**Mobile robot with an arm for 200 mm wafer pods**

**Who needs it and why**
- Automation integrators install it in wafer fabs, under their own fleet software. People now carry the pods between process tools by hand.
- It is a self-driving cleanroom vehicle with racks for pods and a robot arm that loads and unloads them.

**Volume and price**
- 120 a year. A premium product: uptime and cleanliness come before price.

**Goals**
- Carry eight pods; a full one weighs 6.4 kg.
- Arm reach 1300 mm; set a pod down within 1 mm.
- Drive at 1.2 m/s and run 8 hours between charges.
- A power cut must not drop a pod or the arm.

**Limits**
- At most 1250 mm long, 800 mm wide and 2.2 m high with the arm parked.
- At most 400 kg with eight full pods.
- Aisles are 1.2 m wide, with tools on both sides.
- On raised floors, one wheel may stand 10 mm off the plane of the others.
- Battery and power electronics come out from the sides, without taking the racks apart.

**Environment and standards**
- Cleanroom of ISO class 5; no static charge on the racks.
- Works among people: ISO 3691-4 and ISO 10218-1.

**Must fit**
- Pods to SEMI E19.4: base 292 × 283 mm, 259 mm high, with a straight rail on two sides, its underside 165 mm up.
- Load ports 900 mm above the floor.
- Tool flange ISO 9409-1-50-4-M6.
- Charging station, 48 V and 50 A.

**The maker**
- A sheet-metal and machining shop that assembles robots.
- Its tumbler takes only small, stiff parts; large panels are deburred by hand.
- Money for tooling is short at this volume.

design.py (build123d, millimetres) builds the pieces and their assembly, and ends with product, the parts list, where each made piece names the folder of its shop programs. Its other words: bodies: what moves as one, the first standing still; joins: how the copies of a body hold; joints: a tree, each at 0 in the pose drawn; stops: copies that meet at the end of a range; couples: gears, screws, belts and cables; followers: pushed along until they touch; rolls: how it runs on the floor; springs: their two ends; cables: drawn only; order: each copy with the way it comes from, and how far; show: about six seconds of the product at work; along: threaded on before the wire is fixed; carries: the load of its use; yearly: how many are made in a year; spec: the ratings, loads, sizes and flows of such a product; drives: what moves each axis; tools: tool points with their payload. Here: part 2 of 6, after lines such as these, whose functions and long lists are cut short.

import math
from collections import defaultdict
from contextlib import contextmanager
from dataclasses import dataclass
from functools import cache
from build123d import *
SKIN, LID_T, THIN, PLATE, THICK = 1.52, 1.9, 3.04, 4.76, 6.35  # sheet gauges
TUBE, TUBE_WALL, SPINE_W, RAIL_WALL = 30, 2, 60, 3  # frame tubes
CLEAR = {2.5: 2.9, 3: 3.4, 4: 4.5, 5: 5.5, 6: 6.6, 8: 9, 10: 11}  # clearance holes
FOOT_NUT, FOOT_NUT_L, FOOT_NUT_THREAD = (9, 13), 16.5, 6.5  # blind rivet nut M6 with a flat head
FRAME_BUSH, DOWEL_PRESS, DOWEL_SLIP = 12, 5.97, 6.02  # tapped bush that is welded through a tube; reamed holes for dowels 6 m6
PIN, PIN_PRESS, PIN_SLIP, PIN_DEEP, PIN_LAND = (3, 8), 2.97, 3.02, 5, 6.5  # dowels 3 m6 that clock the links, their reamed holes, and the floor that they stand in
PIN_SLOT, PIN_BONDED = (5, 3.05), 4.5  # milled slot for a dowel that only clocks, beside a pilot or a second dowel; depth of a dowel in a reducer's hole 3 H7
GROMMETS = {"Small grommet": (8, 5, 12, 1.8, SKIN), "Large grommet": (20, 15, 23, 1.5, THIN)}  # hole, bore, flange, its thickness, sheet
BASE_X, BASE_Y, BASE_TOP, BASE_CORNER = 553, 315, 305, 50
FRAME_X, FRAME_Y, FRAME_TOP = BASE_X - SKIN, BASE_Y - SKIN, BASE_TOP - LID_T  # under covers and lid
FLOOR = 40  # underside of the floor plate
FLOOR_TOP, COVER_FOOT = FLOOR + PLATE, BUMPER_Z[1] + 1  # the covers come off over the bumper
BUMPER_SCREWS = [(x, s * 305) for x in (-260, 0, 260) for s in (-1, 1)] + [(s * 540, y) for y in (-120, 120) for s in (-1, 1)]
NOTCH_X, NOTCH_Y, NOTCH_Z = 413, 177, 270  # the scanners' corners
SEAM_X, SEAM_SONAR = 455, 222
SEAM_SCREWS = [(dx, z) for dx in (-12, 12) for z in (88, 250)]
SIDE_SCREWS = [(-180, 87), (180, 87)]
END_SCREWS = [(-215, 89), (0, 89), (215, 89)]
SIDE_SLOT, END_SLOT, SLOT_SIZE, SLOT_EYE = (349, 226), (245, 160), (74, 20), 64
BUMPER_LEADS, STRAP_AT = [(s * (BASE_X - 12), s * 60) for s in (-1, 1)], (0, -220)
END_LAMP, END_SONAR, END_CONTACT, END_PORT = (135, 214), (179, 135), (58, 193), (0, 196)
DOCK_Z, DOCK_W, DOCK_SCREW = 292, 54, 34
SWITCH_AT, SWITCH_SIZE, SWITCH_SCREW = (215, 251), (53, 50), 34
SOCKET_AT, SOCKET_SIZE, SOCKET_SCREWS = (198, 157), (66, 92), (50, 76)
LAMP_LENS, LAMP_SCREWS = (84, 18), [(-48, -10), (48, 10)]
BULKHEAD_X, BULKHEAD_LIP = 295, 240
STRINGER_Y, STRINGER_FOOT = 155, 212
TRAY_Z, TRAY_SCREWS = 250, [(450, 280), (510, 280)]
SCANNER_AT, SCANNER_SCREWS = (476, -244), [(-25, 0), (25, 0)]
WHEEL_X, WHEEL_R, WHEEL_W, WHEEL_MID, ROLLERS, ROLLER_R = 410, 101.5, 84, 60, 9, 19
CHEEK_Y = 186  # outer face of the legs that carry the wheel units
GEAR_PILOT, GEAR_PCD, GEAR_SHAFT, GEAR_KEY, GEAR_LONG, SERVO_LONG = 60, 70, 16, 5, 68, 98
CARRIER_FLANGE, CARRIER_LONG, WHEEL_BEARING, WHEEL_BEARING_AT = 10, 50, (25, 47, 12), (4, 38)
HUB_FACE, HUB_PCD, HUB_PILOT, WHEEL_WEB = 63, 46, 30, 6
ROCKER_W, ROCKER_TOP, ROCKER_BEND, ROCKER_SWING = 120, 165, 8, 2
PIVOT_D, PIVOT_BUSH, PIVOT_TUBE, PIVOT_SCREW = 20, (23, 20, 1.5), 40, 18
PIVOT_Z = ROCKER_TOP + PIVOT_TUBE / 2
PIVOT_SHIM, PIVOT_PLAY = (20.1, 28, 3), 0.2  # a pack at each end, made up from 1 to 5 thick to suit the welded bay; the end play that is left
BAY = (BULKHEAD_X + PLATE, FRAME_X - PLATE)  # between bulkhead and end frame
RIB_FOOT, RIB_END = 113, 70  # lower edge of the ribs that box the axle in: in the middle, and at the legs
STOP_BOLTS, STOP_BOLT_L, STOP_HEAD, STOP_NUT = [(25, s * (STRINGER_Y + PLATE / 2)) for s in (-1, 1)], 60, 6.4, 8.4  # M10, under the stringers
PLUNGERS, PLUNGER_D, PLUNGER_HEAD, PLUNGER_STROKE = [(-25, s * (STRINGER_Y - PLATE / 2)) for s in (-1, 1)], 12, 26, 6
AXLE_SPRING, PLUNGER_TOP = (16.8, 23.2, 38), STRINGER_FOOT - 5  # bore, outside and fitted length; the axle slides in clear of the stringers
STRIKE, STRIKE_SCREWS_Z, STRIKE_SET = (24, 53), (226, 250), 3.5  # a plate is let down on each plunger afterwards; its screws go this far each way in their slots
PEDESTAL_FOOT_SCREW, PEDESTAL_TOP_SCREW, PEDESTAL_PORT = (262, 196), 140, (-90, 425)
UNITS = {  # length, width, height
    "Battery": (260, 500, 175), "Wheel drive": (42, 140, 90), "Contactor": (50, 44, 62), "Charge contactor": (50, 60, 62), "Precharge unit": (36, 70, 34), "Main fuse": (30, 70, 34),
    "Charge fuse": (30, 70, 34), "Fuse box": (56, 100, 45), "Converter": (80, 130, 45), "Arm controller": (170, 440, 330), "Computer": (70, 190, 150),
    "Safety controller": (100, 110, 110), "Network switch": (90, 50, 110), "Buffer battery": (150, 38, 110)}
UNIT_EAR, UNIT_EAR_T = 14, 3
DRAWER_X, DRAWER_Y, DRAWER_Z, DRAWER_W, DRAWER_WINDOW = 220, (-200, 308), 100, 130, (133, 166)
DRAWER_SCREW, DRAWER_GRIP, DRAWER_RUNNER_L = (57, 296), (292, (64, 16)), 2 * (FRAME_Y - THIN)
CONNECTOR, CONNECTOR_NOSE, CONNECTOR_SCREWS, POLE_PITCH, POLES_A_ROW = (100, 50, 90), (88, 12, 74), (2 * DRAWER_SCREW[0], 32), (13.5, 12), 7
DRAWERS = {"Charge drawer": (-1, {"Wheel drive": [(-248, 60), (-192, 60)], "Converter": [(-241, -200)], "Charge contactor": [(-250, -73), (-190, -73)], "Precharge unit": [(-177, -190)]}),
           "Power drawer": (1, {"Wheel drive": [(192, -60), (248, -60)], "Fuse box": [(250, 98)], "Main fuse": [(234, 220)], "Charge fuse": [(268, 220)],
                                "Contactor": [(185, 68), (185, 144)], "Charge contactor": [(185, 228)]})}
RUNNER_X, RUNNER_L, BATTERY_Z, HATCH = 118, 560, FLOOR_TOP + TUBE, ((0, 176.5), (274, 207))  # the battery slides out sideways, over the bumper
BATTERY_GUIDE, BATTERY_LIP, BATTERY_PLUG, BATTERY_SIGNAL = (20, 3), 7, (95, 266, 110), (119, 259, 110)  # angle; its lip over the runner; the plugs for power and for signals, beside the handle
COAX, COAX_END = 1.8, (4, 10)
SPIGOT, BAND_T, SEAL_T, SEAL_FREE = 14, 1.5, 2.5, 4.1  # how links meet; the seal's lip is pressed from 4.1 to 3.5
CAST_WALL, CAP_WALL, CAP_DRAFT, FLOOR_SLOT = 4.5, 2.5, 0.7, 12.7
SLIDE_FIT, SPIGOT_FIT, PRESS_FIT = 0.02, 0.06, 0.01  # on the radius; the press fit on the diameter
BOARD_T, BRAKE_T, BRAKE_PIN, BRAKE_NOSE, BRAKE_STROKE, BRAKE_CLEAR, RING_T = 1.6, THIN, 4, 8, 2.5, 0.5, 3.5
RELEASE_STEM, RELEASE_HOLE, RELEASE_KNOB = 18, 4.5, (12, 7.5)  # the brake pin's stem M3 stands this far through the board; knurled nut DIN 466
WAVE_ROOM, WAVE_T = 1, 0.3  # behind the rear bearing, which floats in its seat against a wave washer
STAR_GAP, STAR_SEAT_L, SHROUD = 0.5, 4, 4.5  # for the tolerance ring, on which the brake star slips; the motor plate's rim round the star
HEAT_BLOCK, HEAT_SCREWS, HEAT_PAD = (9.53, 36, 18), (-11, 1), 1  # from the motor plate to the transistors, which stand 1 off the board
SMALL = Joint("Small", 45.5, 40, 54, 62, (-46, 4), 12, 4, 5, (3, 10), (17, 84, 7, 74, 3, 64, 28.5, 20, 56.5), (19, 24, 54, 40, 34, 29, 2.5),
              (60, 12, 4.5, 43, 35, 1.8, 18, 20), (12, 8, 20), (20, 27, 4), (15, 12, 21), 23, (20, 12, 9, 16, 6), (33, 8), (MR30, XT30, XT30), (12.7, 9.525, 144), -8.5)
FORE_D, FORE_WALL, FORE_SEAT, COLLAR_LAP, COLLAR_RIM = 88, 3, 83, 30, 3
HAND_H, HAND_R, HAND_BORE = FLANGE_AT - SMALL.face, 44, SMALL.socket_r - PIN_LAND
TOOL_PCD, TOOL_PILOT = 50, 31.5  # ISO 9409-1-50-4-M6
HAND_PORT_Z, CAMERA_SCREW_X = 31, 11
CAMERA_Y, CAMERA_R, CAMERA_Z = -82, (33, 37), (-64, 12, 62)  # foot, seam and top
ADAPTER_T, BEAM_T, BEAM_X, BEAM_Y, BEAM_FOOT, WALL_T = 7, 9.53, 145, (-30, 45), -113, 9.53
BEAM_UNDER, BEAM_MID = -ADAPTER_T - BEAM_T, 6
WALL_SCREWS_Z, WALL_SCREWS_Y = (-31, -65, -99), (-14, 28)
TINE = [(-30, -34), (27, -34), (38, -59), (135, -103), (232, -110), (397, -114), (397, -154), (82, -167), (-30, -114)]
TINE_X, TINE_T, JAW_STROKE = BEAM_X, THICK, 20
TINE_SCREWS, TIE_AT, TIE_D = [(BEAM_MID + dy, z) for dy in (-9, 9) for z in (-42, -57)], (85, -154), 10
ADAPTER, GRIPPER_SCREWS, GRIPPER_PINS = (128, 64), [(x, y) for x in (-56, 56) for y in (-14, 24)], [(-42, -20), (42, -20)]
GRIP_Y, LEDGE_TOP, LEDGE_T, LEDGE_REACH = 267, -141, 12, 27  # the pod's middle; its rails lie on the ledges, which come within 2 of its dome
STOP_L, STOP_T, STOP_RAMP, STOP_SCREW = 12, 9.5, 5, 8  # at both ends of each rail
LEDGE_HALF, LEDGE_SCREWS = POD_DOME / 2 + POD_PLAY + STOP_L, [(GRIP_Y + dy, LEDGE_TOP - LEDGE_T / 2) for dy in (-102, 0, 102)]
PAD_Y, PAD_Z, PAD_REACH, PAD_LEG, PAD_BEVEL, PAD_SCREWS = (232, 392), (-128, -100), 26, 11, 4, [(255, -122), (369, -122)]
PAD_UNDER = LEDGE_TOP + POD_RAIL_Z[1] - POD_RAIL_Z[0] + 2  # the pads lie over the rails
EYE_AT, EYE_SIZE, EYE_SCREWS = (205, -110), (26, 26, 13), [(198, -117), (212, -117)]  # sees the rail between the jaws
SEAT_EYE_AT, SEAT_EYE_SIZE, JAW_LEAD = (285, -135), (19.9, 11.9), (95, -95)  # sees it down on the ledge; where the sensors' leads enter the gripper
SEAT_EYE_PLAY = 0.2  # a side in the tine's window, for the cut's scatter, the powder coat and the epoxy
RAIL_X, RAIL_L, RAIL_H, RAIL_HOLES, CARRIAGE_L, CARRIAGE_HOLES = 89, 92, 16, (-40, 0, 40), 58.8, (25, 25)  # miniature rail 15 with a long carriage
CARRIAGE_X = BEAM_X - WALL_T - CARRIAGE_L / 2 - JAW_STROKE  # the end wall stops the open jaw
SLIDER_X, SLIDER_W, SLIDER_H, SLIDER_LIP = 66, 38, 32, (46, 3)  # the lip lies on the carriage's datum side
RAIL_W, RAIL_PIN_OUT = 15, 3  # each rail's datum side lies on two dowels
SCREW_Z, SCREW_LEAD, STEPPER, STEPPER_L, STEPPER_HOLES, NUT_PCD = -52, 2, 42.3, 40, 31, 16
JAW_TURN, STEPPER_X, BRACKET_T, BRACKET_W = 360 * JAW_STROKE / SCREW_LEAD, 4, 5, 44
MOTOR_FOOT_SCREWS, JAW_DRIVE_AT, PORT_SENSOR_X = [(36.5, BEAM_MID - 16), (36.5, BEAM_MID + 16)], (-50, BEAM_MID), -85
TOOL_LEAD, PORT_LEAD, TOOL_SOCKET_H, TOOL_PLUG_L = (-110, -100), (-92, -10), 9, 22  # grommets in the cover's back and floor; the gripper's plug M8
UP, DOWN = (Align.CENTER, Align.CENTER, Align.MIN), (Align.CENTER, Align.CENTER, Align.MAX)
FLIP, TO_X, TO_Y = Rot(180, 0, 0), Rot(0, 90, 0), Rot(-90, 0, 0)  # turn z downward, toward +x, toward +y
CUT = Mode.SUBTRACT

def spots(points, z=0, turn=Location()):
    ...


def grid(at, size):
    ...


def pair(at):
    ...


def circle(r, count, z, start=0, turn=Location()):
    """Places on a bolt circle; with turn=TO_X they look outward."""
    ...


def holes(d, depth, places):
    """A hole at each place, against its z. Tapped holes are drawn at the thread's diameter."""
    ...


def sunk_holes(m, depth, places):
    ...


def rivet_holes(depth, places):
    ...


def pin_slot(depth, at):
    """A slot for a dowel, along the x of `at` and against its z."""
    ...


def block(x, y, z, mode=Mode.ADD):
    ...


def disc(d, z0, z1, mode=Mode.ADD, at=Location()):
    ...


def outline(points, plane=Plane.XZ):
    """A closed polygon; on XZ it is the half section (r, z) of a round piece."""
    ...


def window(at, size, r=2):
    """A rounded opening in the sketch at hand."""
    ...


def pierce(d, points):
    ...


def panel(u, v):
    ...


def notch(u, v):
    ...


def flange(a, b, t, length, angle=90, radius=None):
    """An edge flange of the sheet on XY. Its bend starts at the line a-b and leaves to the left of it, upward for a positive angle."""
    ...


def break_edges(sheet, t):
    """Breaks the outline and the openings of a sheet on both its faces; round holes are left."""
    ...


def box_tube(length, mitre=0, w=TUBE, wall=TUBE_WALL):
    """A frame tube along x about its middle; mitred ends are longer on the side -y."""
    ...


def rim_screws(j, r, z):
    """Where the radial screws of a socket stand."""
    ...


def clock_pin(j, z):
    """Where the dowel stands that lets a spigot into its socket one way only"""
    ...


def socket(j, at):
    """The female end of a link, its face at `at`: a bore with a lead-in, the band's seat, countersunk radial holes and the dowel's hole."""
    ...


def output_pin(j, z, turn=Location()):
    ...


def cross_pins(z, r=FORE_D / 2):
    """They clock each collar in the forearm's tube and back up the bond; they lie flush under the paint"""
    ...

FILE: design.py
@cache
def make_forearm_collar():
    """Bonded into the tube, whose end lies on z = 0."""
    lap, r, top = FORE_SEAT / 2 - 0.1, SMALL.socket_r - SPIGOT_FIT, COLLAR_RIM + SPIGOT - 0.5
    with BuildPart() as collar:
        revolve(outline([(lap - 4, -COLLAR_LAP), (lap - 1, -COLLAR_LAP), (lap, 1 - COLLAR_LAP), (lap, 0), (FORE_D / 2, 0), (FORE_D / 2, COLLAR_RIM), (r, COLLAR_RIM),
                         (r, top - 0.8), (r - 0.8, top), (r - 6.5, top), (r - 6.5, 0), (lap - 4, -6)]), Axis.Z)
        holes(3, 7.5, rim_screws(SMALL, r, COLLAR_RIM + SMALL.screw_z))
        holes(PIN_SLIP, PIN_DEEP, [clock_pin(SMALL, top)])
        holes(PIN_PRESS, 5, cross_pins(-COLLAR_LAP / 2, lap))
    return collar.part


def tool_screws(z, turn=FLIP):
    return circle(TOOL_PCD / 2, 4, z, 45, turn)


def on_hand(angle, x=0):
    """A place on the side of the end module, looking outward."""
    return Rot(0, 0, angle) * Pos(HAND_R, x, HAND_PORT_Z) * TO_X


@cache
def make_end_module():
    """The last link, with the tool flange ISO 9409-1-50-4-M6 on z = 0."""
    with BuildPart() as hand:
        revolve(outline([(TOOL_PILOT / 2, 0), (HAND_R - 2.5, 0), (HAND_R - 2, 0.5), (HAND_R - 2, 12), (HAND_R, 13), (HAND_R, HAND_H), (HAND_BORE, HAND_H), (HAND_BORE, 16), (8, 16), (8, 5), (TOOL_PILOT / 2, 5)]), Axis.Z)
        socket(SMALL, Pos(0, 0, HAND_H))
        holes(6, 16, tool_screws(0))
        holes(DOWEL_SLIP, 16, circle(TOOL_PCD / 2, 1, 0, 90, FLIP))
        holes(4, 14, [on_hand(-90, x) for x in (-CAMERA_SCREW_X, CAMERA_SCREW_X)])
        holes(9, 13, [on_hand(-90)])
        holes(10, 13, [on_hand(a) for a in (-30, 180)])
    return hand.part


def camera_screws():
    return [Pos(x, -HAND_R - 12, HAND_PORT_Z) * Rot(90, 0, 0) for x in (-CAMERA_SCREW_X, CAMERA_SCREW_X)]


def dome_screws():
    return [Pos(0, CAMERA_Y, 0) * p for p in circle(CAMERA_R[1] - 1.5, 2, CAMERA_Z[1] + 5, 0, TO_X)]


@cache
def make_camera_barrel():
    """In the end module's coordinates, with the neck that is screwed to it."""
    (low, wide), (foot, seam, _), axis = CAMERA_R, CAMERA_Z, Pos(0, CAMERA_Y, 0)
    with BuildPart() as barrel:
        revolve(axis * outline([(low - 11, foot), (low - 2, foot), (low, foot + 2), (wide, seam), (wide - 2.8, seam), (wide - 2.8, seam + 10), (wide - 11, seam + 10), (wide - 11, seam),
                                (wide - 2.7, seam - 9), (low - 2.3, foot + 3), (low - 11, foot + 3)]), Axis(axis.position, (0, 0, 1)))
        block((-18, 18), (-HAND_R - 12, -HAND_R + 6), (seam + 1, HAND_PORT_Z + 12))
        disc(2 * HAND_R, seam, HAND_H, CUT)
        holes(CLEAR[4], 20, camera_screws())
        holes(9, 20, [Pos(0, -HAND_R - 12, HAND_PORT_Z) * Rot(90, 0, 0)])
        holes(2.3, 11, dome_screws())
    return barrel.part


@cache
def make_camera_dome():
    wide, (_, seam, top), axis = CAMERA_R[1], CAMERA_Z, Pos(0, CAMERA_Y, 0)
    with BuildPart() as dome:
        for wall, mode in ((0, Mode.ADD), (CAP_WALL, CUT)):
            with BuildSketch(Plane.XZ) as section:
                panel((0, wide - wall), (seam, top - wall))
                fillet(section.vertices().sort_by_distance((wide, top, 0))[0], 31 - wall)
            revolve(axis * section.sketch, Axis(axis.position, (0, 0, 1)), mode=mode)
        block((-18.3, 18.3), (-HAND_R - 20, -HAND_R), (seam, HAND_PORT_Z + 12.3), CUT)
        holes(3.2, 2, dome_screws())
        holes(6, 2, [p * FLIP for p in dome_screws()])
    return dome.part


# ================================================================ arm: bought pieces
@cache
def make_reducer_case(j):
    _, flange_d, flange_t, pcd, m, body_d, deep, out_z, _ = j.gear
    with BuildPart() as case:
        disc(body_d, -deep, out_z - 2)
        chamfer(case.edges().filter_by(GeomType.CIRCLE), 0.8)
        disc(flange_d, 0, flange_t)
        holes(CLEAR[m], flange_t, circle(pcd / 2, 12, flange_t, 15))
        disc(j.hollow[2] + 0.9, 2, out_z, CUT)  # the output turns in here on its crossed rollers
        Hole(j.hollow[1] / 2 + 0.45)
    return case.part


def output_threads(j):
    return j.gear[4], 1.5 * j.gear[4], circle(j.hollow[3] / 2, 12, j.gear[7])


@cache
def make_reducer_output(j):
    with BuildPart() as output:
        disc(j.hollow[2], 2.3, j.gear[7])
        chamfer(output.edges().filter_by(GeomType.CIRCLE), 0.3)
        holes(*output_threads(j))
        holes(PIN_SLIP, PIN_BONDED, output_pin(j, j.gear[7]))
        Hole(j.hollow[1] / 2 + 0.45)
    return output.part


def input_threads(j):
    return j.hollow[6], 4.5, circle(j.hollow[5] / 2, 6, j.input - j.seat, 0, FLIP)


@cache
def make_reducer_input(j):
    with BuildPart() as shaft:
        disc(j.hollow[1], j.input - j.seat, j.gear[7] + 1)
        disc(j.hollow[4], j.input - j.seat, -j.gear[6] - 0.4)
        holes(*input_threads(j))
        Hole(j.hollow[0] / 2)
    return shaft.part


@cache
def make_stator(j):
    d, stack, _, bore, _, _, slots, _ = j.motor
    with BuildPart() as stator:
        disc(d, 0, stack)
        Hole(bore / 2)
        with PolarLocations(bore / 2, slots):
            Box(2.4, 1.2, stack, align=UP, mode=CUT)
    return stator.part


@cache
def make_windings(j):
    d, stack, tall, bore, _, rim, slots, _ = j.motor
    inner, outer = bore / 2 + 1.3, d / 2 - rim
    with BuildPart() as windings:
        for z, s in ((0, -1), (stack, 1)):
            revolve(outline([(inner, z), (outer, z), (outer, z + s * (tall - 1.5)), (outer - 1.5, z + s * tall), (inner + 1.5, z + s * tall), (inner, z + s * (tall - 1.5))]), Axis.Z)
    return windings.part


@cache
def make_rotor(j):
    _, stack, _, gap_d, bore, _, _, poles = j.motor
    with BuildPart() as rotor:
        disc(gap_d - 1.2, -2, stack + 2)
        Hole(bore / 2)
        with Locations(*circle(gap_d / 2 - 0.6, poles, stack / 2)):
            Box(4, 0.5, stack + 4, mode=CUT)  # between the magnets
    return rotor.part


@cache
def make_ring(bore, d, wide):
    """A plain bought ring: encoder ring, tolerance ring, washer or coil spring."""
    with BuildPart() as ring:
        disc(d, 0, wide)
        Hole(bore / 2)
    return ring.part


def make_tolerance_ring(j):
    return make_ring(j.star_seat - 0.03, j.star_seat + 2 * STAR_GAP + 0.04, BRAKE_T)


def make_encoder_ring(j, output):
    return make_ring((j.tube[0] - 1 if output else j.bearing[0] - 1.6) + 2 * SLIDE_FIT, j.ring_d, RING_T)


@cache
def make_gap_seal(j):
    """Drawn free; its lip runs on the face of the next link's socket."""
    bore = j.gear[1] / 2 + 0.3
    with BuildPart() as seal:
        revolve(outline([(bore, 0), (j.r, 0), (j.r, SEAL_T), (j.band_r - 0.2, SEAL_T), (j.band_r - 1.2, SEAL_FREE), (j.band_r - 1.9, SEAL_FREE - 0.4), (bore, 1.6)]), Axis.Z)
    return seal.part


@cache
def make_bearing_ring(size, outer):
    bore, d, wide = size
    land, track, play, mode = bore + 0.4 * (d - bore), bore + 0.24 * (d - bore), 0.05 * outer, CUT if outer else Mode.ADD
    with BuildPart() as ring:
        if outer:
            disc(d, 0, wide)
            chamfer(ring.edges().filter_by(GeomType.CIRCLE), 0.3)
        disc(track + 2 * play, 0, wide, mode)
        disc(land + 2 * play, 0, wide / 4 + play, mode)
        disc(land + 2 * play, 3 * wide / 4 - play, wide, mode)
        Hole(bore / 2)
    return ring.part


@cache
def make_read_head():
    """Two sensor chips in one block: for the motor's ring and for the output's."""
    with BuildPart() as head:
        block((-7.6, 4), (-10, 10), (0, 11))
        holes(CLEAR[2.5], 11, spots([(0, -6.5), (0, 6.5)], 11))
        holes(5, 3, spots([(0, -6.5), (0, 6.5)], 11))
    return head.part


@cache
def make_solenoid(j):
    d, long, armature = j.solenoid[:3]
    with BuildPart() as solenoid:
        disc(d, 0, long)
        disc(BRAKE_NOSE, -6, 0)
        disc(BRAKE_PIN + 0.1, -6, 2, CUT)
        disc(armature + 0.2, 2, long - 2, CUT)
        if j.releases:
            Hole(1.55)
    return solenoid.part


def stem_end(j):
    return j.standoff + BOARD_T + RELEASE_STEM


@cache
def make_brake_pin(j):
    """With its armature, drawn pulled in, as the arm runs; the solenoid's spring pushes it into the star."""
    _, long, armature = j.solenoid[:3]
    with BuildPart() as pin:
        disc(BRAKE_PIN, j.plate_back - j.plate - STAR_SEAT_L + BRAKE_T + BRAKE_CLEAR, long - 2)
        disc(armature, 2 + BRAKE_STROKE, long - 2)
        if j.releases:
            disc(3, long - 2, stem_end(j))
    return pin.part


@cache
def make_release_knob():
    d, tall = RELEASE_KNOB
    with BuildPart() as knob:
        disc(d / 2, -tall, 0)
        disc(d, -2.5, 0)
        Hole(1.5)
    return knob.part


@cache
def make_wave_washer(j):
    """Lies on the motor plate's lip, and is drawn 0.2 into the bearing's outer ring, on which it presses."""
    r, rise = j.bearing[1] / 2 - 0.2, WAVE_ROOM + 0.2 - WAVE_T
    half = [(0.12 * r, rise), (0.6 * r, 0), (0.74 * r, 0), (0.94 * r, rise), (r + 1, rise)]
    wave = [(-x, z) for x, z in half[::-1]] + half
    with BuildPart() as washer:
        extrude(outline(wave + [(x, z + WAVE_T) for x, z in wave[::-1]]), r + 1, both=True)
        disc(2 * r, -1, 2, Mode.INTERSECT)
        Hole(r - 1.6)
    return washer.part


@cache
def make_coax_end(jack):
    """MMCX; the two halves meet on z = 0."""
    d, long = COAX_END
    with BuildPart() as end:
        disc(d, 0, -long if jack else long)
        disc(2.4 + 2 * PRESS_FIT * (not jack), -3 - 0.2 * jack, 0, CUT if jack else Mode.ADD)
    return end.part


def plug_body(plug, x, wall=0, mode=Mode.ADD):
    """One bevelled side is the key."""
    y, z0, z1, key = plug.wide / 2 - wall, wall, plug.tall - wall, plug.tall / 4 - wall / 2
    extrude(outline([(-y, z0), (y, z0), (y, z1 - key), (y - key, z1), (-y, z1)], Plane.YZ.offset(x[0])), x[1] - x[0], (1, 0, 0), mode=mode)


@cache
def make_board_socket(plug):
    with BuildPart() as housing:
        plug_body(plug, (-plug.socket, 0))
        plug_body(plug, (-plug.nose, 0), 0.6, CUT)
    return housing.part


@cache
def make_plug(plug):
    with BuildPart() as housing:
        plug_body(plug, (0, plug.out), 0.1)
        plug_body(plug, (0.2 - plug.nose, 0), 0.6 - PRESS_FIT)
    return housing.part


@cache
def make_heat_pad():
    with BuildPart() as pad:
        Box(*HEAT_BLOCK[:2], HEAT_PAD, align=DOWN)
    return pad.part


@cache
def make_standoff(length):
    with BuildPart() as standoff:
        with BuildSketch():
            RegularPolygon(2.75, 6, major_radius=False)
        extrude(amount=length)
        disc(3, -6, 0)
        disc(3, length - 7, length, CUT)
    return standoff.part


@cache
def make_camera():
    """Board, lens and ring light."""
    with BuildPart() as camera:
        disc(50, 0, 8)
        disc(30, -2, 40)
        block((-18, 18), (-18, 18), (40, 58))
        holes(2.4, 3.2, [Pos(0, 8, 58)])  # jack of the coax
    return camera.part


@cache
def make_small_fitting(head_d, head_h, recess_d, recess_h):
    """A button or a socket with a thread M10."""
    with BuildPart() as fitting:
        disc(head_d, 0, head_h)
        disc(10, -10, 0)
        disc(recess_d, head_h - recess_h, head_h, CUT)
    return fitting.part


# ================================================================ gripper
def rail_screws(z, turn=Location()):
    return spots([(s * (RAIL_X + dx), BEAM_MID) for s in (-1, 1) for dx in RAIL_HOLES], z, turn)


def rail_pins(z):
    return spots([(s * (RAIL_X + dx), BEAM_MID + s * (RAIL_W + PIN[0]) / 2) for s in (-1, 1) for dx in RAIL_HOLES[::2]], z)


def wall_screws():
    return spots([(s * (BEAM_X - WALL_T / 2), y) for s in (-1, 1) for y in WALL_SCREWS_Y], -ADAPTER_T)


def jaw_drive_screws(z):
    return spots([(JAW_DRIVE_AT[0] + dx, JAW_DRIVE_AT[1]) for dx in (-26, 26)], z)


def adapter_outline():
    with BuildSketch(Plane.XY.offset(-ADAPTER_T)) as blank:
        RectangleRounded(*ADAPTER, 8)
        Circle(8, mode=CUT)
    return blank.sketch


@cache
def make_adapter():
    """Its pilot and dowel hole fit the flange ISO 9409-1-50-4-M6. It stays on the arm; the gripper comes off it whole, by its plug outside and four screws from above."""
    with BuildPart() as adapter:
        extrude(adapter_outline(), ADAPTER_T)
        r = TOOL_PILOT / 2 - SLIDE_FIT
        revolve(outline([(8, 0), (r, 0), (r, 3.4), (r - 0.6, 4), (8, 4)]), Axis.Z)
        sunk_holes(6, ADAPTER_T, tool_screws(-ADAPTER_T))
        holes(DOWEL_PRESS, ADAPTER_T, circle(TOOL_PCD / 2, 1, 0, 90))
        holes(CLEAR[5], ADAPTER_T, spots(GRIPPER_SCREWS))
        holes(PIN_SLIP, ADAPTER_T, spots(GRIPPER_PINS[:1]))
        pin_slot(ADAPTER_T, Pos(*GRIPPER_PINS[1]))
    return adapter.part


@cache
def make_beam():
    """The gripper's top plate; z = 0 is its underside."""
    with BuildPart() as beam:
        with BuildSketch():
            panel((-BEAM_X, BEAM_X), (BEAM_Y[0] + SKIN, BEAM_Y[1] - SKIN))
            window((0, 4), (44, 40), 8)  # saves weight under the adapter
        extrude(amount=BEAM_T)
        holes(5, BEAM_T, spots(GRIPPER_SCREWS, BEAM_T))
        holes(PIN_PRESS, BEAM_T, spots(GRIPPER_PINS, BEAM_T) + rail_pins(BEAM_T))
        holes(3, BEAM_T, rail_screws(BEAM_T))
        holes(4, BEAM_T, spots(MOTOR_FOOT_SCREWS, BEAM_T))
        sunk_holes(4, BEAM_T, [Pos(0, 0, -BEAM_UNDER) * p for p in wall_screws()])
    return beam.part


@cache
def make_end_wall():
    """Sketched in the gripper's y and z."""
    y, z = (BEAM_Y[0] + SKIN, BEAM_Y[1] - SKIN), (BEAM_FOOT + 2 * SKIN + 0.5, BEAM_UNDER)
    with BuildPart() as wall:
        with BuildSketch():
            panel(y, z)
            window((BEAM_MID, BEAM_UNDER - RAIL_H - SLIDER_H / 2), (SLIDER_W + 2, SLIDER_H + 2), 1)
            window((BEAM_MID, -88), (44, 28), 5)  # behind the tine
        extrude(amount=WALL_T)
        holes(4, 12, [Pos(v, z[1], WALL_T / 2) * TO_Y for v in WALL_SCREWS_Y])
        holes(3, 8, [Pos(v, w, WALL_T / 2) * Rot(0, a, 0) for v, a in zip(y, (-90, 90)) for w in WALL_SCREWS_Z])
    return wall.part


def gripper_cover_screws(side):
    return [Pos(s * (BEAM_X - WALL_T / 2), BEAM_Y[side], z) * Rot(90 - 180 * side, 0, 0) for s in (-1, 1) for z in WALL_SCREWS_Z]


def port_sensor_screws(out=0):
    return [Pos(PORT_SENSOR_X + dx, BEAM_Y[0] - out, -96) * Rot(90, 0, 0) for dx in (-9, 9)]


def cover_grommets():
    return [Pos(TOOL_LEAD[0], BEAM_Y[0], TOOL_LEAD[1]) * Rot(90, 0, 0), Pos(*PORT_LEAD, BEAM_FOOT) * FLIP]


@cache
def make_gripper_cover(brushed=True):
    """An L under and behind the mechanism; z = 0 is its underside."""
    y0, lift = BEAM_Y[0] + 2 * SKIN, Pos(0, 0, -BEAM_FOOT)
    with BuildPart() as cover:
        block((-BEAM_X, BEAM_X), (y0, BEAM_Y[1] - SKIN - 0.3), (0, SKIN))
        flange((BEAM_X, y0), (-BEAM_X, y0), SKIN, -ADAPTER_T - BEAM_FOOT - 2 * SKIN)
        holes(CLEAR[3], SKIN, [lift * p for p in gripper_cover_screws(0)])
        holes(CLEAR[3], SKIN, [lift * p for p in port_sensor_screws()] + jaw_drive_screws(SKIN))
        holes(GROMMETS["Small grommet"][0], SKIN, [lift * p for p in cover_grommets()])
        if brushed:
            break_edges(cover, SKIN)
    return cover.part


@cache
def make_gripper_front(brushed=True):
    with BuildPart() as front:
        with BuildSketch():
            panel((-BEAM_X, BEAM_X), (BEAM_FOOT, -ADAPTER_T))
            pierce(CLEAR[3], [p for z in WALL_SCREWS_Z for p in pair((BEAM_X - WALL_T / 2, z))])
            pierce(GROMMETS["Small grommet"][0], pair(JAW_LEAD))
        extrude(amount=SKIN)
        if brushed:
            break_edges(front, SKIN)
    return front.part


def nut_screws(x):
    return [Pos(x, BEAM_MID + dy, SCREW_Z) * Rot(0, -90, 0) for dy in (-NUT_PCD / 2, NUT_PCD / 2)]


def carriage_screws(z):
    return spots(grid((CARRIAGE_X, BEAM_MID), CARRIAGE_HOLES), z, FLIP)


@cache
def make_slider():
    """Its lip and the end that carries the tine are milled in one set-up."""
    top = BEAM_UNDER - RAIL_H
    with BuildPart() as slider:
        block((SLIDER_X, TINE_X), (BEAM_MID - SLIDER_W / 2, BEAM_MID + SLIDER_W / 2), (top - SLIDER_H, top))
        block((SLIDER_X, SLIDER_X + SLIDER_LIP[0]), (BEAM_MID + SLIDER_W / 2 - SLIDER_LIP[1], BEAM_MID + SLIDER_W / 2), (top, top + SLIDER_LIP[1]))
        holes(10.5, 50, [Pos(SLIDER_X, BEAM_MID, SCREW_Z) * Rot(0, -90, 0)])
        holes(3, 10, nut_screws(SLIDER_X))
        holes(CLEAR[3], SLIDER_H, carriage_screws(top - SLIDER_H))
        holes(5, 14, [Pos(TINE_X, y, z) * TO_X for y, z in TINE_SCREWS])
    return slider.part


@cache
def make_tine(holds_rod):
    """Sketched in the gripper's y and z. The tie rod is screwed to one tine, and slides on a dowel in the other."""
    outside = Pos(0, 0, TINE_T) if holds_rod else FLIP
    with BuildPart() as tine:
        with BuildSketch() as blank:
            Polygon(*TINE, align=None)
            fillet(blank.vertices(), 3)
            window(SEAT_EYE_AT, [v + 2 * SEAT_EYE_PLAY for v in SEAT_EYE_SIZE], 1 + SEAT_EYE_PLAY)
            window((232, -134), (8, 12))
        extrude(amount=TINE_T)
        sunk_holes(5, TINE_T, [Pos(*p) * outside for p in TINE_SCREWS])
        sunk_holes(4, TINE_T, [Pos(*p) * outside for p in PAD_SCREWS + LEDGE_SCREWS])
        sunk_holes(3, TINE_T, [Pos(*p) * outside for p in EYE_SCREWS])
        holes(CLEAR[5] if holds_rod else DOWEL_PRESS, TINE_T, spots([TIE_AT], TINE_T))
    return tine.part


# Ledge, pad and stops close round a plain rail from below, from above and at both ends. In their sections x runs inward from the tine.
LEDGE_SECTION = [(0, LEDGE_TOP - LEDGE_T), (13, LEDGE_TOP - LEDGE_T), (LEDGE_REACH, LEDGE_TOP - 4), (LEDGE_REACH, LEDGE_TOP - 2), (LEDGE_REACH - 2, LEDGE_TOP), (0, LEDGE_TOP)]
PAD_SECTION = [(0, PAD_Z[0]), (PAD_LEG, PAD_Z[0]), (PAD_LEG, PAD_UNDER), (PAD_REACH - PAD_BEVEL, PAD_UNDER), (PAD_REACH, PAD_UNDER + PAD_BEVEL), (PAD_REACH, PAD_Z[1]), (0, PAD_Z[1])]


def from_tine(points, mid):
    return [Pos(0, y - mid, z) * Rot(0, -90, 0) for y, z in points]


def stop_screws(z):
    return spots([(STOP_SCREW, s * (LEDGE_HALF - STOP_L / 2)) for s in (-1, 1)], z)


@cache
def make_jaw_ledge():
    with BuildPart() as ledge:
        extrude(outline(LEDGE_SECTION), LEDGE_HALF, both=True)
        holes(4, 13, from_tine(LEDGE_SCREWS, GRIP_Y))
        holes(4, LEDGE_T, stop_screws(LEDGE_TOP))
    return ledge.part


@cache
def make_jaw_pad():
    with BuildPart() as pad:
        extrude(outline(PAD_SECTION), (PAD_Y[1] - PAD_Y[0]) / 2, both=True)
        holes(4, PAD_LEG, from_tine(PAD_SCREWS, sum(PAD_Y) / 2))
    return pad.part


@cache
def make_jaw_stop():
    """Its back lies on the tine. Its point leads the rail's end in, either way up."""
    half = STOP_L / 2
    with BuildPart() as stop:
        with BuildSketch():
            Polygon((0, -half), (LEDGE_REACH - STOP_RAMP, -half), (LEDGE_REACH, STOP_RAMP - half), (LEDGE_REACH, half - STOP_RAMP), (LEDGE_REACH - STOP_RAMP, half), (0, half), align=None)
        extrude(amount=STOP_T)
        sunk_holes(4, STOP_T, [Pos(STOP_SCREW, 0, STOP_T)])
    return stop.part


EYE_THREADS = 3, 8, spots([(y - EYE_AT[0], z - EYE_AT[1]) for y, z in EYE_SCREWS], 0, FLIP)


@cache
def make_rail_sensor():
    """Lies on the tine's inner face, z = 0."""
    with BuildPart() as sensor:
        Box(*EYE_SIZE, align=UP)
        fillet(sensor.edges().filter_by(Axis.Z), 1.5)
        holes(6, 0.5, [Pos(0, -8, EYE_SIZE[2])])
        holes(*EYE_THREADS)
    return sensor.part


@cache
def make_seat_sensor():
    """Bonded into the tine's window, from the inner face z = 0."""
    with BuildPart() as sensor:
        with BuildSketch(Plane.XY.offset(1 - TINE_T)):
            RectangleRounded(*SEAT_EYE_SIZE, 1)
        extrude(amount=TINE_T + EYE_SIZE[2] - 1)
        holes(4, 0.5, [Pos(0, -3, EYE_SIZE[2])])
    return sensor.part


TIE_L, TIE_PIN = 2 * TINE_X - 2, 60


@cache
def make_tie_rod():
    with BuildPart() as rod:
        disc(TIE_D, -TIE_L, 0)
        holes(5, 14, [Location()])
        holes(6.2, TIE_PIN - 6, [Pos(0, 0, -TIE_L) * FLIP])
    return rod.part


def bracket_section():
    """In the gripper's x and z."""
    face, toe, foot = STEPPER_X + STEPPER_L / 2, RAIL_X - RAIL_L / 2 - 0.5, SCREW_Z - BRACKET_W / 2
    return [(face, foot), (face + BRACKET_T, foot), (face + BRACKET_T, BEAM_UNDER - BRACKET_T), (toe, BEAM_UNDER - BRACKET_T), (toe, BEAM_UNDER), (face, BEAM_UNDER)]


@cache
def make_motor_bracket():
    """Takes the screw's whole thrust if one jaw is blocked; y runs from the screw's axis."""
    axis = Pos(STEPPER_X + STEPPER_L / 2 + BRACKET_T, 0, SCREW_Z) * TO_X
    with BuildPart() as bracket:
        extrude(outline(bracket_section()), BRACKET_W / 2, both=True)
        holes(CLEAR[4], BRACKET_T, spots([(x, y - BEAM_MID) for x, y in MOTOR_FOOT_SCREWS], BEAM_UNDER))
        holes(22.5, BRACKET_T, [axis])
        holes(CLEAR[3], BRACKET_T, [axis * p for p in spots(grid((0, 0), (STEPPER_HOLES,) * 2))])
    return bracket.part


STEPPER_THREADS = 3, 4.5, spots(grid((0, 0), (STEPPER_HOLES,) * 2), STEPPER_L / 2)


@cache
def make_stepper():
    with BuildPart() as motor:
        Box(STEPPER, STEPPER, STEPPER_L)
        chamfer(motor.edges().filter_by(Axis.Z), 4.5)
        disc(22, 0, STEPPER_L / 2 + 2)
        Hole(4.05)
        holes(*STEPPER_THREADS)
    return motor.part


LEAD_SCREW_END = SLIDER_X + 40


@cache
def make_lead_screw():
    with BuildPart() as screw:
        disc(8, -LEAD_SCREW_END, LEAD_SCREW_END)
        chamfer(screw.edges().filter_by(GeomType.CIRCLE), 0.8)
    return screw.part


@cache
def make_lead_nut():
    with BuildPart() as nut:
        disc(22, 0, 3.5)
        disc(10.2, -10, 3.5)
        Hole(4)
        holes(3.5, 3.5, circle(NUT_PCD / 2, 4, 3.5))
    return nut.part


@cache
def make_rail():
    with BuildPart() as rail:
        block((-RAIL_L / 2, RAIL_L / 2), (-RAIL_W / 2, RAIL_W / 2), (0, 10))
        for s in (-1, 1):
            block((-RAIL_L / 2, RAIL_L / 2), (s * 6.3, s * 7.5), (6, 8), CUT)
        holes(3.5, 10, spots([(x, 0) for x in RAIL_HOLES], 10))
        holes(6, 4.5, spots([(x, 0) for x in RAIL_HOLES], 10))
    return rail.part


CARRIAGE_THREADS = 3, 4, spots(grid((0, 0), CARRIAGE_HOLES), RAIL_H)


@cache
def make_carriage():
    with BuildPart() as carriage:
        block((-CARRIAGE_L / 2, CARRIAGE_L / 2), (-16, 16), (4, RAIL_H))
        block((-CARRIAGE_L / 2, CARRIAGE_L / 2), (-7.55, 7.55), (0, 10.05), CUT)
        for s in (-1, 1):
            block((-CARRIAGE_L / 2, CARRIAGE_L / 2), (s * 6.35, s * 7.55), (6.05, 7.95))
        holes(*CARRIAGE_THREADS)
    return carriage.part


@cache
def make_jaw_drive():
    with BuildPart() as drive:
        block((-31, 31), (-18, 18), (0, 3))
        block((-21, 21), (-18, 18), (3, 18))
        holes(CLEAR[3], 3, spots([(-26, 0), (26, 0)], 3))
    return drive.part


@cache
def make_tool_module():
    with BuildPart() as module:
        disc(40, 0, 6)
    return module.part


@cache
def make_tool_plug():
    """M8 x 1, with its coupling nut."""
    with BuildPart() as plug:
        disc(8, -5.5, TOOL_PLUG_L)
        disc(10, 0, 8)
    return plug.part

@cache
def make_grommet(hole, bore, d, rim, sheet):
    with BuildPart() as grommet:
        revolve(outline([(bore / 2, rim), (d / 2, rim), (d / 2, 0), (hole / 2, 0), (hole / 2, -sheet), (d / 2, -sheet), (d / 2, -sheet - rim), (bore / 2, -sheet - rim)]), Axis.Z)
    return grommet.part


@cache
def make_port_sensor():
    """Looks back from the gripper; x across, y up from its screws, z out from the cover."""
    with BuildPart() as sensor:
        block((-15, 15), (-25, 7), (0, 3))
        block((-15, 15), (-58, -22), (0, 36))
        fillet(sensor.edges().filter_by(Axis.Z), 1.4)
        disc(18, 36, 58, at=Pos(0, -40))
        disc(12, 58, 68, at=Pos(0, -40))
        holes(CLEAR[3], 3, spots([(-9, 0), (9, 0)], 3))
    return sensor.part


# ================================================================ chassis
# Upright plates are sketched as seen from outside: u along the vehicle (sides) or across it (ends), v the height above the floor.
def unit_screws(name):
    """A unit's ears stand out at both ends of its width."""
    length, width, _ = UNITS[name]
    return [(x, s * (width + UNIT_EAR) / 2) for s in (-1, 1) for x in ((0,) if length < 60 else (12 - length / 2, length / 2 - 12))]


def battery_screws():
    return pair((RUNNER_X, (UNITS["Battery"][1] + UNIT_EAR) / 2))


def drawer_screws(s):
    """At the end by the window."""
    return [(s * DRAWER_X + u, s * v) for u, v in pair(DRAWER_SCREW)]


def connector(s, plug):
    """A drawer's plug, or its socket; each looks along its -y."""
    return Rot(0, 0, 90 - 90 * s) * Pos(DRAWER_X, DRAWER_Y[0], DRAWER_Z + THICK * plug) * Rot(0, 0, 0 if plug else 180) * Pos(0, CONNECTOR[1] / 2)


def connector_screws(z=THICK):
    return spots(grid((0, 0), CONNECTOR_SCREWS), z)


def unit_holes(table):
    return [(x + u, y + v) for name, places in table.items() for x, y in places for u, v in unit_screws(name)]


@cache
def make_floor_plate(brushed=True):
    with BuildPart() as floor:
        with BuildSketch():
            RectangleRounded(2 * FRAME_X, 2 * FRAME_Y, BASE_CORNER - SKIN)
            for at in grid((0, 0), (2 * WHEEL_X, 2 * (CHEEK_Y + 106))):
                window(at, (184, 200), 8)
            for x in (-WHEEL_X, WHEEL_X):
                window((x, 0), (150, 260), 20)
            window((0, 0), (170, 330), 20)
            pierce(9, BUMPER_LEADS)
        extrude(amount=PLATE)
        holes(4, PLATE, spots(BUMPER_SCREWS + [STRAP_AT], PLATE))
        if brushed:
            break_edges(floor, PLATE)
    return floor.part


@cache
def make_drawer(name):
    """In the vehicle's plan, with a grip at the window."""
    s, table = DRAWERS[name]
    with BuildPart() as drawer:
        with BuildSketch():
            with Locations((s * DRAWER_X, s * sum(DRAWER_Y) / 2)):
                RectangleRounded(DRAWER_W, DRAWER_Y[1] - DRAWER_Y[0], 5)
            window((s * DRAWER_X, s * DRAWER_GRIP[0]), DRAWER_GRIP[1], 6)
            pierce(CLEAR[4], drawer_screws(s))
        extrude(amount=THICK)
        holes(4, THICK, spots(unit_holes(table), THICK) + [Pos(0, 0, -DRAWER_Z) * connector(s, True) * p for p in connector_screws(0)])
    return drawer.part


def angle_bar(length):
    """Along z about its middle, with its corner on the axis."""
    leg, t = BATTERY_GUIDE
    extrude(outline([(0, 0), (leg, 0), (leg, t), (t, t), (t, leg), (0, leg)], Plane.XY), length / 2, both=True)


RUNNER_CORNER = DRAWER_W / 2 + 0.5 + BATTERY_GUIDE[1]  # from the drawer's middle


@cache
def make_drawer_runner():
    """It is tapped at both ends, so that it serves on either side."""
    places = DRAWER_SCREW[1], *[CONNECTOR[1] / 2 - DRAWER_Y[0] + s * CONNECTOR_SCREWS[1] / 2 for s in (-1, 1)]
    with BuildPart() as runner:
        angle_bar(DRAWER_RUNNER_L)
        holes(4, BATTERY_GUIDE[1], [Pos(RUNNER_CORNER - DRAWER_SCREW[0], BATTERY_GUIDE[1], s * z) * TO_Y for z in places for s in (-1, 1)])
    return runner.part


@cache
def make_drawer_connector(plug):
    """Its leads come in from above. The socket's insert floats, and the plug's bevelled nose centres it."""
    (wide, deep, tall), (nose_w, nose_l, nose_h), foot = CONNECTOR, CONNECTOR_NOSE, 0 if plug else THICK
    with BuildPart() as half:
        Box(wide, deep, tall + foot, align=UP)
        Box(DRAWER_W - 2, deep, THICK, align=UP)
        with Locations((0, -deep / 2, foot + tall / 2)):
            if plug:
                Box(nose_w, 2 * nose_l, nose_h)
                chamfer(half.edges().group_by(Axis.Y)[0], 3)
            else:
                Box(nose_w + 1, 2 * nose_l + 1, nose_h + 1, mode=CUT)
        holes(CLEAR[4], THICK, connector_screws())
    return half.part


@cache
def make_battery_runner():
    with BuildPart() as runner:
        box_tube(RUNNER_L)
        rivet_holes(TUBE_WALL, [Pos(battery_screws()[0][1], 0, TUBE / 2)])
    return runner.part


@cache
def make_battery_guide():
    """An angle whose lip runs in the battery's groove, so that the battery can't tip as it is drawn out."""
    with BuildPart() as guide:
        angle_bar(UNITS["Battery"][1])
    return guide.part


@cache
def make_battery_stop():
    with BuildPart() as stop:
        block((-RUNNER_X - 10, RUNNER_X + 10), (BATTERY_Z, BATTERY_Z + 20), (0, PLATE))
    return stop.part


@cache
def make_drain_strap():
    """Trails on the floor."""
    with BuildPart() as strap:
        extrude(outline([(8, 0), (-12, 0), (-50, 1 - FLOOR), (-80, 1 - FLOOR), (-80, -FLOOR), (-49.6, -FLOOR), (-12, -1.5), (8, -1.5)]), 8, both=True)
        holes(CLEAR[4], 1.5, [Location()])
    return strap.part


@cache
def make_bulkhead():
    """Its face z = 0 looks at the battery, and so does its top flange."""
    knee = FRAME_TOP - 2 * PLATE
    with BuildPart() as wall:
        with BuildSketch():
            panel((THIN - FRAME_Y, FRAME_Y - THIN), (FLOOR_TOP, knee))
            pierce(PIVOT_D + 0.3, [(0, PIVOT_Z)])
            for s in (-1, 1):
                window((s * 90, 150), (100, 150), 15)
                window((s * 250, 170), (70, 170), 15)
        extrude(amount=PLATE)
        flange((-225, knee), (225, knee), PLATE, BULKHEAD_X - PLATE - BULKHEAD_LIP, -90)
        holes(4, PLATE, spots([(0, PIVOT_Z + s * PIVOT_SCREW) for s in (-1, 1)], PLATE))
        holes(FOOT_NUT[0], PLATE, [Pos(s * PEDESTAL_FOOT_SCREW[1], FRAME_TOP, PEDESTAL_FOOT_SCREW[0] - BULKHEAD_X) * TO_Y for s in (-1, 1)])
    return wall.part


def switch_screws():
    return [(SWITCH_AT[0] + s * SWITCH_SCREW, SWITCH_AT[1]) for s in (-1, 1)]


@cache
def make_side_frame():
    with BuildPart() as side:
        with BuildSketch():
            panel((-BAY[0], BAY[0]), (FLOOR_TOP, FRAME_TOP))
            window(*HATCH, 5)
            window((-DRAWER_X, DRAWER_Z - 0.5 + DRAWER_WINDOW[1] / 2), DRAWER_WINDOW, 1.5)
            window(SWITCH_AT, SWITCH_SIZE)
            window(SOCKET_AT, (38, 56))
        extrude(amount=THIN)
        rivet_holes(THIN, spots(SIDE_SCREWS + grid(SOCKET_AT, SOCKET_SCREWS), THIN))
        sunk_holes(3, THIN, spots(switch_screws(), THIN))
    return side.part


@cache
def make_end_frame():
    with BuildPart() as end:
        with BuildSketch():
            panel((-228, 228), (FLOOR_TOP, 240))
            panel((-170, 170), (240, FRAME_TOP))
            notch((-45, 45), (DOCK_Z - 14, FRAME_TOP))
            for at in pair(END_LAMP):
                window(at, (118, 38), 5)
            pierce(30, pair(END_SONAR) + pair(END_CONTACT))
            pierce(PIVOT_D + 0.3, [(0, PIVOT_Z)])
        extrude(amount=PLATE)
        holes(4, PLATE, spots(END_SCREWS, PLATE))
    return end.part


@cache
def make_stringer():
    with BuildPart() as stringer:
        with BuildSketch():
            panel(BAY, (STRINGER_FOOT, FRAME_TOP))
            window((345, 258), (54, 54), 15)
            notch((BAY[1] - 22, BAY[1]), (STRINGER_FOOT, END_LAMP[1] + 22))
            with Locations(*[(WHEEL_X + PLUNGERS[0][0], z) for z in STRIKE_SCREWS_Z]):
                SlotCenterToCenter(2 * STRIKE_SET, CLEAR[5], rotation=90, mode=CUT)
        extrude(amount=PLATE)
        holes(4, PLATE, spots(TRAY_SCREWS, PLATE))
    return stringer.part


def strike_screws(z):
    return spots([(0, v) for v in STRIKE_SCREWS_Z], z)


@cache
def make_strike_plate():
    with BuildPart() as plate:
        with BuildSketch(), Locations((0, PLUNGER_TOP + STRIKE[1] / 2)):
            RectangleRounded(*STRIKE, 2)
        extrude(amount=PLATE)
        holes(5, PLATE, strike_screws(PLATE))
    return plate.part


def gear_screws(z):
    return circle(GEAR_PCD / 2, 4, z, 45)


@cache
def make_axle_rib():
    """Welded to each edge of the axle's U, which alone would bend under the vehicle."""
    half = [(CHEEK_Y - 76, RIB_FOOT), (CHEEK_Y - 33, RIB_END), (CHEEK_Y, RIB_END), (CHEEK_Y, ROCKER_TOP)]
    with BuildPart() as rib:
        with BuildSketch() as blank:
            Polygon(*half, *[(-u, v) for u, v in half[::-1]], align=None)
            fillet(blank.vertices().group_by(Axis.Y)[-1], ROCKER_BEND + THICK)
        extrude(amount=THIN)
    return rib.part


@cache
def make_rocker():
    """An axle: a U with a wheel unit on each leg; z = 0 is the underside of its web."""
    half, flat, axle = ROCKER_W / 2, CHEEK_Y - THICK - ROCKER_BEND, WHEEL_R - ROCKER_TOP + THICK
    with BuildPart() as rocker:
        block((-half, half), (-flat, flat), (0, THICK))
        holes(CLEAR[10], THICK, spots(STOP_BOLTS, THICK))
        holes(PLUNGER_D, THICK, spots(PLUNGERS, THICK))
        for s in (-1, 1):
            flange((-s * half, s * flat), (s * half, s * flat), THICK, 47 - axle - ROCKER_BEND, -90, ROCKER_BEND)
            leg = Pos(0, s * CHEEK_Y, axle) * Rot(-90 * s, 0, 0)
            holes(GEAR_PILOT + 0.2, THICK, [leg])
            holes(CLEAR[6], THICK, [leg * p for p in gear_screws(0)])
            block((-11, 11), (s * CHEEK_Y, s * (CHEEK_Y - THICK)), (axle - 47, axle), CUT)  # the motor's shaft comes in here
    return rocker.part


@cache
def make_plunger():
    """z = 0 is the top of the axle's web; a washer under the web holds it down on its spring."""
    r, guide, seat, top = PLUNGER_D / 2 - 0.1, AXLE_SPRING[0] / 2 - 0.3, AXLE_SPRING[2], PLUNGER_TOP - ROCKER_TOP
    with BuildPart() as plunger:
        revolve(outline([(0, -THICK), (r - 0.5, -THICK), (r, 0.5 - THICK), (r, PLUNGER_STROKE), (guide, PLUNGER_STROKE), (guide, seat), (PLUNGER_HEAD / 2, seat),
                         (PLUNGER_HEAD / 2, top - 2), (PLUNGER_HEAD / 2 - 2, top), (0, top)]), Axis.Z)
        holes(6, 18, [Pos(0, 0, -THICK) * FLIP])
    return plunger.part


PIVOT_L = BAY[1] - BAY[0] - 2 * (PIVOT_BUSH[2] + PIVOT_SHIM[2]) - PIVOT_PLAY


@cache
def make_pivot_tube():
    r, seat, deep = PIVOT_TUBE / 2, PIVOT_BUSH[0] / 2, PIVOT_BUSH[1] + 2
    with BuildPart() as tube:
        revolve(outline([(11, deep), (seat, deep), (seat, 0.5), (seat + 0.5, 0), (r, 0), (r, PIVOT_L), (seat + 0.5, PIVOT_L), (seat, PIVOT_L - 0.5), (seat, PIVOT_L - deep), (11, PIVOT_L - deep)]), Axis.Z)
    return tube.part


@cache
def make_pivot_pin():
    r, tip = PIVOT_D / 2, BULKHEAD_X - FRAME_X - 3
    with BuildPart() as pin:
        revolve(outline([(0, tip), (r - 1, tip), (r, tip + 1), (r, PLATE - 1), (r - 1, PLATE), (0, PLATE)]), Axis.Z)
    return pin.part


@cache
def make_pin_flange():
    with BuildPart() as keeper:
        with BuildSketch():
            SlotOverall(2 * PIVOT_SCREW + 18, 32)
            Circle(PIVOT_D / 2 + 0.05, mode=CUT)
            pierce(CLEAR[4], pair((PIVOT_SCREW, 0)))
        extrude(amount=PLATE)
    return keeper.part


@cache
def make_bush(bore, d, long, rim, rim_d):
    with BuildPart() as bush:
        disc(d + 0.06, -long, 0)  # sold this much larger than its seat
        disc(rim_d, 0, rim)
        Hole(bore / 2 + 0.02)
    return bush.part


@cache
def make_wheel_carrier():
    """Both seats are 47 H7: the load stands still on the outer rings, so only the inner rings are pressed."""
    seat, land, (inner, outer), wide = WHEEL_BEARING[1] / 2 + SLIDE_FIT / 2, WHEEL_BEARING[1] / 2 - 2.5, WHEEL_BEARING_AT, WHEEL_BEARING[2]
    with BuildPart() as carrier:
        revolve(outline([(seat + 0.5, -3), (GEAR_PILOT / 2 - 0.5, -3), (GEAR_PILOT / 2, -2.5), (GEAR_PILOT / 2, 0), (44, 0), (44, CARRIER_FLANGE), (28.5, CARRIER_FLANGE), (28.5, CARRIER_LONG),
                         (seat + 0.5, CARRIER_LONG), (seat, CARRIER_LONG - 0.5), (seat, outer), (land, outer), (land, inner + wide), (seat, inner + wide), (seat, -2.5)]), Axis.Z)
        holes(CLEAR[6], CARRIER_FLANGE, gear_screws(CARRIER_FLANGE))
    return carrier.part


def wheel_screws(z):
    return circle(HUB_PCD / 2, 6, z)


@cache
def make_wheel_axle():
    r, bore, clip, flange_z = WHEEL_BEARING[0] / 2 + PRESS_FIT / 2, GEAR_SHAFT / 2 + 0.01, WHEEL_BEARING_AT[0], HUB_FACE - 10
    with BuildPart() as axle:
        revolve(outline([(bore, 0), (r - 0.5, 0), (r, 0.5), (r, clip - 1.3), (11.95, clip - 1.3), (11.95, clip), (r, clip), (r, CARRIER_LONG), (15.5, CARRIER_LONG), (15.5, flange_z),
                         (29, flange_z), (29, HUB_FACE), (HUB_PILOT / 2 - SLIDE_FIT, HUB_FACE), (HUB_PILOT / 2 - SLIDE_FIT, HUB_FACE + 3.5), (HUB_PILOT / 2 - 0.5, HUB_FACE + 4), (bore, HUB_FACE + 4)]), Axis.Z)
        block((0, 10.3), (-GEAR_KEY / 2, GEAR_KEY / 2), (0, HUB_FACE + 4), CUT)  # keyway DIN 6885
        holes(6, 10, wheel_screws(HUB_FACE))
    return axle.part


@cache
def make_circlip():
    """DIN 471 25 x 1.2."""
    with BuildPart() as clip:
        with BuildSketch():
            with Locations((0, 0.6)):
                Circle(14.35)
            panel((-6.1, 6.1), (-15, -7))
            Circle(11.95, mode=CUT)
            notch((-2.1, 2.1), (-17, 0))
            pierce(2, pair((4.1, -13.3)))
        extrude(amount=1.2)
    return clip.part


def roller_places(hand):
    return [p * Rot(hand * 45, 0, 0) for p in circle(WHEEL_R - ROLLER_R, ROLLERS, WHEEL_MID)]


@cache
def make_wheel_hub(hand):
    z0, z1 = WHEEL_MID - WHEEL_W / 2, WHEEL_MID + WHEEL_W / 2
    with BuildPart() as hub:
        revolve(outline([(50, z0), (97, z0), (97, z0 + 2.5), (53, z0 + 2.5), (53, z1 - 2.5), (97, z1 - 2.5), (97, z1), (50, z1), (50, HUB_FACE + WHEEL_WEB),
                         (HUB_PILOT / 2, HUB_FACE + WHEEL_WEB), (HUB_PILOT / 2, HUB_FACE), (50, HUB_FACE)]), Axis.Z)
        with Locations(*roller_places(hand)):
            Cylinder(4, 113)
        holes(CLEAR[6], WHEEL_WEB, wheel_screws(HUB_FACE + WHEEL_WEB))
    return hub.part


@cache
def make_wheel_rollers(hand):
    with BuildPart() as roller:
        with BuildSketch(Plane.XZ):
            with BuildLine():
                ThreePointArc((14.6, -40), (ROLLER_R, 0), (14.6, 40))
                Polyline((14.6, 40), (4, 40), (4, -40), (14.6, -40))
            make_face()
        revolve(axis=Axis.Z)
    with BuildPart() as rollers:
        with Locations(*roller_places(hand)):
            add(roller.part)
    return rollers.part


GEAR_THREADS = 6, 12, gear_screws(0)


@cache
def make_gearmotor():
    """z = 0 is the gearbox's mounting face."""
    with BuildPart() as motor:
        block((-40, 40), (-40, 40), (-GEAR_LONG - SERVO_LONG, -GEAR_LONG + 12))
        chamfer(motor.edges().filter_by(Axis.Z), 9)
        disc(80, -GEAR_LONG, 0)
        disc(GEAR_PILOT, 0, 3)
        block((-54, -40), (-14, 14), (-GEAR_LONG - 70, -GEAR_LONG - 25))  # plugs of motor, brake and encoder
        disc(GEAR_SHAFT + 0.1, -40, 3, CUT)
        disc(30.1, -30.05, -9.95, CUT)
        holes(*GEAR_THREADS)
    return motor.part


@cache
def make_gear_shaft():
    with BuildPart() as shaft:
        disc(GEAR_SHAFT, -39.9, 42)
        disc(30, -30, -10)
        block((0, 10), (0.01 - GEAR_KEY / 2, GEAR_KEY / 2 - 0.01), (11, 39))
    return shaft.part


@cache
def make_scanner_tray():
    """In the vehicle's plan, at the corner +x -y; z = 0 is its underside."""
    x0, x1, y0, y1, tall = NOTCH_X + THIN, BAY[1] - 1, 7 - BASE_Y, -STRINGER_Y - PLATE - 2 * THIN, FRAME_TOP - TRAY_Z - THIN - 1
    with BuildPart() as tray:
        with BuildSketch():
            Polygon((x0, y0), (x1 - 32, y0), (x1, y0 + 32), (x1, y1), (x0, y1), align=None)
        extrude(amount=THIN)
        flange((x0 + 4, y1), (x1, y1), THIN, tall)
        flange((x0, y0), (x0, y1 - 20), THIN, tall)
        holes(CLEAR[4], THIN, [Pos(x, y1 + 2 * THIN, z - TRAY_Z + THIN) * TO_Y for x, z in TRAY_SCREWS])
        sunk_holes(3, THIN, [Pos(*SCANNER_AT) * Rot(0, 0, 45) * p for p in spots(SCANNER_SCREWS, 0, FLIP)])
    return tray.part


# ================================================================ base covers
@cache
def make_side_cover(service, brushed=True):
    with BuildPart() as cover:
        with BuildSketch():
            panel((0.5 - SEAM_X, SEAM_X - 0.5), (COVER_FOOT, BASE_TOP))
            notch((NOTCH_X, SEAM_X), (NOTCH_Z, BASE_TOP))
            pierce(29, pair((SEAM_X, SEAM_SONAR)))
            with Locations(*pair(SIDE_SLOT)):
                SlotOverall(*SLOT_SIZE, rotation=90, mode=CUT)
            pierce(10, pair((SIDE_SLOT[0], SIDE_SLOT[1] + SLOT_EYE)))
            pierce(CLEAR[4], SIDE_SCREWS + [p for dx, z in SEAM_SCREWS if dx < 0 for p in pair((SEAM_X + dx, z))])
            if service:
                window(SWITCH_AT, SWITCH_SIZE)
                window(SOCKET_AT, [v + 1 for v in SOCKET_SIZE], 4.5)
        extrude(amount=SKIN)
        if brushed:
            break_edges(cover, SKIN)
    return cover.part


def lamp_screws(at):
    return [(at[0] + u, at[1] + v) for u, v in LAMP_SCREWS]
